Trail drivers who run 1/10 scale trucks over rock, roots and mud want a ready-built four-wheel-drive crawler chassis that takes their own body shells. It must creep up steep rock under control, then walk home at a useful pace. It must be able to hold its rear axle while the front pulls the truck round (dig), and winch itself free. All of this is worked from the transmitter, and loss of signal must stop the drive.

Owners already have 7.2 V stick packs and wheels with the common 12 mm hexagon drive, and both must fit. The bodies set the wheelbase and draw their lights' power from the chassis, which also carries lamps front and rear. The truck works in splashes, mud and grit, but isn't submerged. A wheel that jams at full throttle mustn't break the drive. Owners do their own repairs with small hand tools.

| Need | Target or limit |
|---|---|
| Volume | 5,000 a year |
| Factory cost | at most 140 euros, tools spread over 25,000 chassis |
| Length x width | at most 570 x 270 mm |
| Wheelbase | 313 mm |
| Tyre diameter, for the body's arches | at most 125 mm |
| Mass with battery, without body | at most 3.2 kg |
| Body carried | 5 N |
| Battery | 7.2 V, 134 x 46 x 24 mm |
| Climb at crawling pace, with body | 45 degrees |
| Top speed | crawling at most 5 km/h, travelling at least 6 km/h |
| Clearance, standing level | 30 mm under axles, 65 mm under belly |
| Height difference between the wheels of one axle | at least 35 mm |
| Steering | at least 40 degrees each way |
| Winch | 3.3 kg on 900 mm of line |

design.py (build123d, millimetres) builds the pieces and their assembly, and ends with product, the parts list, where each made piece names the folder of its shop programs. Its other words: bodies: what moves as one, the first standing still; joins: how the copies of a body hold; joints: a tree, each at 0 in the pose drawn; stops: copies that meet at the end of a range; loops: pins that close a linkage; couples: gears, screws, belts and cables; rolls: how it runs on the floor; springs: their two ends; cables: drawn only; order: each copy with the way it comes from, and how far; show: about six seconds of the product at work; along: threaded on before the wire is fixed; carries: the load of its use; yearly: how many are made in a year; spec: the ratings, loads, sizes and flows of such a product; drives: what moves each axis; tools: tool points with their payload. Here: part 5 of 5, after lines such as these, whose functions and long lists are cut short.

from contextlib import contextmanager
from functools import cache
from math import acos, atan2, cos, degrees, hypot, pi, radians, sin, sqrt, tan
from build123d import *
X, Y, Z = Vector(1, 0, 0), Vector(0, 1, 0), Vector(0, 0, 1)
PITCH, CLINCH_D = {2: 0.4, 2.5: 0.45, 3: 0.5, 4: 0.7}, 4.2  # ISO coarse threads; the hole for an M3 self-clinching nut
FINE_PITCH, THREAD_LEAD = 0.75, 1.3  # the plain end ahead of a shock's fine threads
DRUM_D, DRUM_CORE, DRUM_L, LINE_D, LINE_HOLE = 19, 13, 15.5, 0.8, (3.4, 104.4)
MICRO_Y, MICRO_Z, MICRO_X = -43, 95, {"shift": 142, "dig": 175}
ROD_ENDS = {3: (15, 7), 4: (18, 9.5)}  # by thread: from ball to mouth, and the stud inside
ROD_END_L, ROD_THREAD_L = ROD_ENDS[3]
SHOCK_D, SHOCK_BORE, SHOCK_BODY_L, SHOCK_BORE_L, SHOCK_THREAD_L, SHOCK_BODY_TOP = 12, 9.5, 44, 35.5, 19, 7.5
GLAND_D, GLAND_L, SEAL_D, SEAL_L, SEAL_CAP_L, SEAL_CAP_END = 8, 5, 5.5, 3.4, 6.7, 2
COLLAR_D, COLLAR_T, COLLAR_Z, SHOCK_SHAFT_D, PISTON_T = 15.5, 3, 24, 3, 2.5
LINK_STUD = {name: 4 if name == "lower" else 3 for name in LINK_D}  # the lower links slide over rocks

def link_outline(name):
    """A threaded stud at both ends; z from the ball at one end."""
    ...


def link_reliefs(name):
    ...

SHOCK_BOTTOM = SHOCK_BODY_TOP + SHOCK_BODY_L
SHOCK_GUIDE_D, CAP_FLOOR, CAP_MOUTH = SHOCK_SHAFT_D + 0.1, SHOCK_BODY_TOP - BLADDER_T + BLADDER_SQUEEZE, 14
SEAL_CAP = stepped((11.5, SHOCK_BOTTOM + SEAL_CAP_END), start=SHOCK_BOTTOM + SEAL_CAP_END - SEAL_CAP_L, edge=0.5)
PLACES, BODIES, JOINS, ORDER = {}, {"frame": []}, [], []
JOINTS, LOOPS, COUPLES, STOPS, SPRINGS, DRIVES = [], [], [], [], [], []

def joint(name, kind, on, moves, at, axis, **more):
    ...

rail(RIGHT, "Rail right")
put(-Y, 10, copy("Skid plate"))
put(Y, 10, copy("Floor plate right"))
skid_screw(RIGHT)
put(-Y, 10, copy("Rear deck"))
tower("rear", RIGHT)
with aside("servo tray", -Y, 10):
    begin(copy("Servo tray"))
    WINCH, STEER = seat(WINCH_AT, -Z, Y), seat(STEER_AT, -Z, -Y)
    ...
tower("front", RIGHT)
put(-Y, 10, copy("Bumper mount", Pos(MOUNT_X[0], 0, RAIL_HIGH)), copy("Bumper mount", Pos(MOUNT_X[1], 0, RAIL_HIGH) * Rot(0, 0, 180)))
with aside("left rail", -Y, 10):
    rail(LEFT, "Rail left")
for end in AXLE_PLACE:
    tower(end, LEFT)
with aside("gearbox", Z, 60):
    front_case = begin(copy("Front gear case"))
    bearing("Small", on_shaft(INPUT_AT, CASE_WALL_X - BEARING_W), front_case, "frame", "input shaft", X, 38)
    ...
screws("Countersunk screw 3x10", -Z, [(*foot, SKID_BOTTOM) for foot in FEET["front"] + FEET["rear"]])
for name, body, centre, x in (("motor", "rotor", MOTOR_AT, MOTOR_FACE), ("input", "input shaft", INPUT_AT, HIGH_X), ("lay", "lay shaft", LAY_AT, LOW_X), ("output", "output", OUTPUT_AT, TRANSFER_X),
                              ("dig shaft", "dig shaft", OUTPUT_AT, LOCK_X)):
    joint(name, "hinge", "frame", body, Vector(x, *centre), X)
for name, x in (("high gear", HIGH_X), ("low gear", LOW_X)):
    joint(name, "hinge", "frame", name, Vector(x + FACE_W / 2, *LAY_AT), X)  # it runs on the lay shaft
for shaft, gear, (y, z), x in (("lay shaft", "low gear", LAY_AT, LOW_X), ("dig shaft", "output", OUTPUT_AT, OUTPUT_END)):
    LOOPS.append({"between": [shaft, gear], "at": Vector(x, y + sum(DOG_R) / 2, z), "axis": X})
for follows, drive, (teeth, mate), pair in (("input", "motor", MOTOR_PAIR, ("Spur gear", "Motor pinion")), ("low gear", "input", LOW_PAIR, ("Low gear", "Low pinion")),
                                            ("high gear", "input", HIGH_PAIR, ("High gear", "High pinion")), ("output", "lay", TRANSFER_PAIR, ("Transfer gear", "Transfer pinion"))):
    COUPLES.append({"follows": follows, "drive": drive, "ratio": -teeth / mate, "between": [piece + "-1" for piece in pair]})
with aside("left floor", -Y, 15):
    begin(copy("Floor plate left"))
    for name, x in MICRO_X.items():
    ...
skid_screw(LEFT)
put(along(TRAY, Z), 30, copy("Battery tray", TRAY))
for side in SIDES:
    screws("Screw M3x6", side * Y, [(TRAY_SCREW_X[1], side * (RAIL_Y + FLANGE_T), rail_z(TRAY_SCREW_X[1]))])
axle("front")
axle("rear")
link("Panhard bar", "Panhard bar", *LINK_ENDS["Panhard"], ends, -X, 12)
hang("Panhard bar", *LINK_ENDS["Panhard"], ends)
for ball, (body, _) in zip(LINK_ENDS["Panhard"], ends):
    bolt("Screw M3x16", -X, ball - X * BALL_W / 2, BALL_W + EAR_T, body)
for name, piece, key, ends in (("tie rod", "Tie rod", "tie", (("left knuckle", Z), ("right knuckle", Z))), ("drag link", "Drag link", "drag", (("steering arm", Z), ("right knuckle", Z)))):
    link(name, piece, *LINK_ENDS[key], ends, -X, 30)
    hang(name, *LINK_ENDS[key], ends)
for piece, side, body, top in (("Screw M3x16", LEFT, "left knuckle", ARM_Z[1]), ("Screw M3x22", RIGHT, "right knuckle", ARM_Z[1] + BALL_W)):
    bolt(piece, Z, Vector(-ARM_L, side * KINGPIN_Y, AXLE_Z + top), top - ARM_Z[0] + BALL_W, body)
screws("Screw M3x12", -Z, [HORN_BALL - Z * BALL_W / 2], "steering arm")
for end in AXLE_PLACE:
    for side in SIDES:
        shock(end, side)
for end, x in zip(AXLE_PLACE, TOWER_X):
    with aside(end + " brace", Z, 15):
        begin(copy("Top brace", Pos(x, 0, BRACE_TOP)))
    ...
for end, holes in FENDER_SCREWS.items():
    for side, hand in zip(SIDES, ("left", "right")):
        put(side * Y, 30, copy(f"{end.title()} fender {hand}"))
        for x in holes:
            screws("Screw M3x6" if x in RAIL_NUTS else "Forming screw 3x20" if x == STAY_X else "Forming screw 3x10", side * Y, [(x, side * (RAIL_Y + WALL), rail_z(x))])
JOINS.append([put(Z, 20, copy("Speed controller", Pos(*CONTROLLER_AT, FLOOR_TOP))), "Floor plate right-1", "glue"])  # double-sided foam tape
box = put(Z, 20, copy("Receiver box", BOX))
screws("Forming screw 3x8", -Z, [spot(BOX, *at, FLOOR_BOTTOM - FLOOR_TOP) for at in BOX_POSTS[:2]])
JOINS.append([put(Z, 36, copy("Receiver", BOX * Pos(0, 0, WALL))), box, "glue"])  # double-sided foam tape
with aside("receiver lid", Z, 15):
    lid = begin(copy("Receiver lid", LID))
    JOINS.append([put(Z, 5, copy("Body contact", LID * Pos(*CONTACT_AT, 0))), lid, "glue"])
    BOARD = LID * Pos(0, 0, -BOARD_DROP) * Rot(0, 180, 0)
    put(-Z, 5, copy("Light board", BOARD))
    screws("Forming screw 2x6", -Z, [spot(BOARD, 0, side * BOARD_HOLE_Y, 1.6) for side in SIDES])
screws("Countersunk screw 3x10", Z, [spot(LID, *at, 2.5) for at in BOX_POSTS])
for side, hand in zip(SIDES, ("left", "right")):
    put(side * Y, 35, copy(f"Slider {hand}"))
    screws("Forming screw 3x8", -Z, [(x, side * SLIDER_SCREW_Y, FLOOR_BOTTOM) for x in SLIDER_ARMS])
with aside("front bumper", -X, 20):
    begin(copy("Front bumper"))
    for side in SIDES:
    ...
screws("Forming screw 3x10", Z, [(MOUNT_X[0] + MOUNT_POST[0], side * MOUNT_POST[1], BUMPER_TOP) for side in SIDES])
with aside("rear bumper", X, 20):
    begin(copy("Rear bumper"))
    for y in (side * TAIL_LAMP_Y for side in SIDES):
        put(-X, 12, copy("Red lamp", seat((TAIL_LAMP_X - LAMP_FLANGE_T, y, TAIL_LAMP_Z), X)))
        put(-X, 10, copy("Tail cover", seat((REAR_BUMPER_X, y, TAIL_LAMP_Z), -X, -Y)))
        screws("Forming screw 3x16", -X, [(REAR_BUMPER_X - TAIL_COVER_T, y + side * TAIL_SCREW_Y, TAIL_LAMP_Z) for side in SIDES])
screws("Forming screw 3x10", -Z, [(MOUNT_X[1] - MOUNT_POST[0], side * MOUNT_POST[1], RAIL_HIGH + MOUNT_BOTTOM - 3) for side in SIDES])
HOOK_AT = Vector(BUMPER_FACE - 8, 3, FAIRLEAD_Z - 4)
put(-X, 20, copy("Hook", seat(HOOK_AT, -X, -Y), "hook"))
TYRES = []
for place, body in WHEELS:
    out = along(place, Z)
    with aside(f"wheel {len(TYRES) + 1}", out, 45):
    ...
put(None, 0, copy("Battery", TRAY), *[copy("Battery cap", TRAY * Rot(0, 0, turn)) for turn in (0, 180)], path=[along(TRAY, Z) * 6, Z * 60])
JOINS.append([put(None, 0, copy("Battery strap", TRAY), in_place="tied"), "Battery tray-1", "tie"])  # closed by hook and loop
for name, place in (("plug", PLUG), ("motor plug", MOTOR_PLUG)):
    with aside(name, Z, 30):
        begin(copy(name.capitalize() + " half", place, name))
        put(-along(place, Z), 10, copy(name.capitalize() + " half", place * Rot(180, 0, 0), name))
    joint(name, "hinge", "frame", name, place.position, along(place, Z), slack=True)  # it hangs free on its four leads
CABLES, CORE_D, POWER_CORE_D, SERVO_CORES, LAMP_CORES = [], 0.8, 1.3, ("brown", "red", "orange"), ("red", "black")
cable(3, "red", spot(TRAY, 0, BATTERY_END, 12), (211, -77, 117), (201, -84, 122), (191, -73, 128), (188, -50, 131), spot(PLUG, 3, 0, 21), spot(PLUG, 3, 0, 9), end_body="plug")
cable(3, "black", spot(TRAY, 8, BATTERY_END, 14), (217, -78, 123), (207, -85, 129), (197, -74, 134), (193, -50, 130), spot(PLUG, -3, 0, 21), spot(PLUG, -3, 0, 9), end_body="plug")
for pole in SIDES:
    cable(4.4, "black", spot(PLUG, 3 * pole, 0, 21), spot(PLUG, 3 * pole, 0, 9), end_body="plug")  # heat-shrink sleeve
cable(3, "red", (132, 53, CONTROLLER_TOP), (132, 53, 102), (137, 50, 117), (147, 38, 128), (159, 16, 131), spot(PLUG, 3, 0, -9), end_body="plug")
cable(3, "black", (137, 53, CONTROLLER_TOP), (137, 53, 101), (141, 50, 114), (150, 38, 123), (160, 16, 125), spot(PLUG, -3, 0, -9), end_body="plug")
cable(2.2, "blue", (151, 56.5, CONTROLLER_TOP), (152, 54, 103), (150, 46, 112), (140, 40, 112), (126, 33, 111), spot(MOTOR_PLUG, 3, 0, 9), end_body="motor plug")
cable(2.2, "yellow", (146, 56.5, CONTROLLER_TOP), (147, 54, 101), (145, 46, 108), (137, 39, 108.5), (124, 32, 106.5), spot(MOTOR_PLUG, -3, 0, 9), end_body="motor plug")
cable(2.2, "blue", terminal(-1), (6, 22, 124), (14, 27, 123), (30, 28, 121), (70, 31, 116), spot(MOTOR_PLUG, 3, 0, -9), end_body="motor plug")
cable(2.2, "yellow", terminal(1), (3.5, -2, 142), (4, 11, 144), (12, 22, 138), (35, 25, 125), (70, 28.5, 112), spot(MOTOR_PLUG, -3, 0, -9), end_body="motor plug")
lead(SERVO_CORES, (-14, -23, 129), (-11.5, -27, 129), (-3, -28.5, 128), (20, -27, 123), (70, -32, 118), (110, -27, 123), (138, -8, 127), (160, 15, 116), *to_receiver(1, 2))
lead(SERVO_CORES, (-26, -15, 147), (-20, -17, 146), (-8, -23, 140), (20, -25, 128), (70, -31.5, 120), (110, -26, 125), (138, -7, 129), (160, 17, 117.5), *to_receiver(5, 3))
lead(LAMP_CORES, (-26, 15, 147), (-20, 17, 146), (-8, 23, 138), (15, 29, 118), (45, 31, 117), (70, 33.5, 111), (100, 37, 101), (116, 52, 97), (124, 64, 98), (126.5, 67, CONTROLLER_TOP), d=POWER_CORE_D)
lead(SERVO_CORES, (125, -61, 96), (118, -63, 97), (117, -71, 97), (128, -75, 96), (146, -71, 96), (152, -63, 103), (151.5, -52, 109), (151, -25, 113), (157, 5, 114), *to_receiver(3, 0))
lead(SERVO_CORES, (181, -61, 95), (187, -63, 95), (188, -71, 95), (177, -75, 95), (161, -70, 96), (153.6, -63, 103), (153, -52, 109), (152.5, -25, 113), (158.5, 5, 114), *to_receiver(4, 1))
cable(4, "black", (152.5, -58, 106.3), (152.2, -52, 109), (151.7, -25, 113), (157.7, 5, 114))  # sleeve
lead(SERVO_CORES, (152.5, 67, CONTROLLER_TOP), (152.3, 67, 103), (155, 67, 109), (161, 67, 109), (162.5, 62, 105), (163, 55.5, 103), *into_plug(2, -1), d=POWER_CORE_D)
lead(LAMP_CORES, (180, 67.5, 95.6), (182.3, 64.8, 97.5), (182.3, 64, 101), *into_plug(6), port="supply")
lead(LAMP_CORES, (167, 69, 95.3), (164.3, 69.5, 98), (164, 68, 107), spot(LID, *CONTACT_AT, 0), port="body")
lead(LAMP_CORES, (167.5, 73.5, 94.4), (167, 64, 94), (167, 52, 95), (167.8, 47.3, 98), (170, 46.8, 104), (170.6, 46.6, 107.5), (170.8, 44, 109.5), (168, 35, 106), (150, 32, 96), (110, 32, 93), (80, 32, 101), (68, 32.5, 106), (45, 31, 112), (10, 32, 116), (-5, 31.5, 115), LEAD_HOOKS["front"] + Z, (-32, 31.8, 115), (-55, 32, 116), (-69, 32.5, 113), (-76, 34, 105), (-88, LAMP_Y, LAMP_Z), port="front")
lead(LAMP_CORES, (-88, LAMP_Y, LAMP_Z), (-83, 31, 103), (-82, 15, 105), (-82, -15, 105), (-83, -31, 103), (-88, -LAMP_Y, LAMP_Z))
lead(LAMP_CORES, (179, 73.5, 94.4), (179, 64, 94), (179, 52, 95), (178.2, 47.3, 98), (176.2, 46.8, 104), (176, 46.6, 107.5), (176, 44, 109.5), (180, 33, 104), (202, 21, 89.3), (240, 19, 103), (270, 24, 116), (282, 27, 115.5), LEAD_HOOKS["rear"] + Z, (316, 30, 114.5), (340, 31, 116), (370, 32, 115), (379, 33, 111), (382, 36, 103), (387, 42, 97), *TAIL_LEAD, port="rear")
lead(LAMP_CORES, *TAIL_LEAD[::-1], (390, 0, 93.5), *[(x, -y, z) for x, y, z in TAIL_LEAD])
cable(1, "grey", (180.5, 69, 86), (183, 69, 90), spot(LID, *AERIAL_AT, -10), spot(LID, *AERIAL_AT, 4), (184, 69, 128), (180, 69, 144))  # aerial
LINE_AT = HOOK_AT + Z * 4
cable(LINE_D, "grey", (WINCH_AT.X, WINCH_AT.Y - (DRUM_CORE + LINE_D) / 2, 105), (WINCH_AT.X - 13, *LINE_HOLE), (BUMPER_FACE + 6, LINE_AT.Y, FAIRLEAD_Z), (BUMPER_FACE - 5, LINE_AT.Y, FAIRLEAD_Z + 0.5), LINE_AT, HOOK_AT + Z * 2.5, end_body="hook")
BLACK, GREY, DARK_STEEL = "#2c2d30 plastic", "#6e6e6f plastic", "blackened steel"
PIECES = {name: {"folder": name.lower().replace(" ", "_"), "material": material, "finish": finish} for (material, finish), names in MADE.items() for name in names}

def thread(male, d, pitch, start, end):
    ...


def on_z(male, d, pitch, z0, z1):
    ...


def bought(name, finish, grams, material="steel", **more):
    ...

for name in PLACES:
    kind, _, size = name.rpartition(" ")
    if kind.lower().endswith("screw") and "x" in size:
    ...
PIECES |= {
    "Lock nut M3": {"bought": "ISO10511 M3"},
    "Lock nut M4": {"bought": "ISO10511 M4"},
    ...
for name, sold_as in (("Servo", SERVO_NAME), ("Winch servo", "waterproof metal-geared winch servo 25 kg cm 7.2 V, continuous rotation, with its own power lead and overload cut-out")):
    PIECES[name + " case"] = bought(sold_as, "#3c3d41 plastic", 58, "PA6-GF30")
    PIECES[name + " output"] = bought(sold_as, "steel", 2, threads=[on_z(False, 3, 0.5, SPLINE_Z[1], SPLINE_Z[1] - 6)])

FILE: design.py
for name, d, grams in (("Rod end", 3, 0.4), ("Large rod end", 4, 0.6)):
    (length, stud), sold_as = ROD_ENDS[d], f"rod end (ball link) M{d}, nylon with 5.8 mm ball"
    PIECES[name] = bought(sold_as, BLACK, grams, "PA6", threads=[thread(False, d, PITCH[d], [length, 0, 0], [length - stud - 1, 0, 0])])
    PIECES[name + " ball"] = bought(sold_as, "nickel", 0.6, "brass")
for name, key in (("Lower link", "lower"), ("Front upper link", "front upper"), ("Rear upper link", "rear upper"), ("Panhard bar", "Panhard"), ("Drag link", "drag"), ("Tie rod", "tie")):
    d, profile, (near, far) = LINK_STUD[key], link_outline(key), link_reliefs(key)
    PIECES[name]["threads"] = [on_z(True, d, PITCH[d], profile[0][1], near[1]), on_z(True, d, PITCH[d], profile[-1][1], far[2])]
for name, threads in {
    "Shock shaft": [on_z(True, 3, 0.5, 0, ROD_THREAD_L + 1)],
    "Shock body": [on_z(True, SHOCK_D, FINE_PITCH, SHOCK_BODY_TOP + THREAD_LEAD, SHOCK_BODY_TOP + SHOCK_THREAD_L), on_z(True, GLAND_D, FINE_PITCH, SHOCK_BOTTOM - THREAD_LEAD, SHOCK_BOTTOM - GLAND_L)],
    "Shock cap": [thread(False, SHOCK_D, FINE_PITCH, [CAP_MOUTH, 0, 0], [SHOCK_BODY_TOP + THREAD_LEAD, 0, 0])],
    "Seal cap": [on_z(False, GLAND_D, FINE_PITCH, SEAL_CAP[0][1], SHOCK_BOTTOM - THREAD_LEAD)],
    "Shock collar": [on_z(False, SHOCK_D, FINE_PITCH, COLLAR_Z - COLLAR_T, COLLAR_Z)],
}.items():
    PIECES[name]["threads"] = threads

DRIVES += [
    {"joint": "motor", "by": motor, "rated": 0.06, "peak": 0.25, "speed": 60000},
    {"joint": "steering", "by": steering_servo, "rated": 1, "peak": 2.45, "speed": 350},
    {"joint": "winch", "by": winch_servo, "rated": 1, "peak": 2.45, "speed": 360},
]
joint("line", "cord", "frame", "hook", LINE_AT, -Z, range=[0, 900])
COUPLES.append({"follows": "line", "drive": "winch", "ratio": pi * (DRUM_CORE + 3 * LINE_D) / 360, "drum": drum})

for entry in JOINTS:
    if entry["name"] in ("motor", "steering"):
        entry["after"] = {stop["joint"]: 0 for stop in STOPS if "shock" in stop["joint"]}
SHIFTED = {j["name"]: sum(j["range"]) for j in JOINTS if j["name"] in MICRO_X}


def crossed(one, other):
    """The shocks' travel with the axles twisted against each other."""
    return {"front left shock": one, "front right shock": other, "rear left shock": other, "rear right shock": one}


product = {
    "name": "1/10 scale 4x4 crawler chassis with two speeds, dig and winch",
    "yearly": 5000,
    "pieces": PIECES, "bodies": BODIES, "joins": JOINS, "joints": JOINTS, "loops": LOOPS, "couples": COUPLES, "stops": STOPS, "springs": SPRINGS, "drives": DRIVES,
    "cables": CABLES, "order": ORDER,
    "rolls": {"along": [-1, 0, 0], "wheels": [["rear spool", tyre] for tyre in TYRES[2:]], "driven_by": "rear spool"},  # all four wheels roll and drive, the front ones 7% faster
    "tools": [{"on": "Hook-1", "at": HOOK_AT - Z * 16, "payload_kg": 3.3}],  # the winch lifts the truck's own weight
    "carries": [{"on": [f"Body post-{k}" for k in range(1, 5)], "newtons": 5}],  # the body
    "show": [
        {"light": True, "move": {**SHIFTED, "winch": 360}, "seconds": 0.8},
        {"move": {"shift": 0, "dig": 0, "winch": 0}, "seconds": 0.8},
        {"move": {"motor": -9000, "steering": 46, **crossed(12, 5)}, "seconds": 1.6, "steady": True},
        {"move": {"motor": -18000, "steering": -47, **crossed(5, 12)}, "seconds": 1.8, "steady": True},
        {"move": {"motor": -24000, "steering": 0, **crossed(0, 0)}, "seconds": 1.2, "steady": True}],
    "spec": {"size": [512, 240, None], "grams": 2860, "volts": 7.2},
}
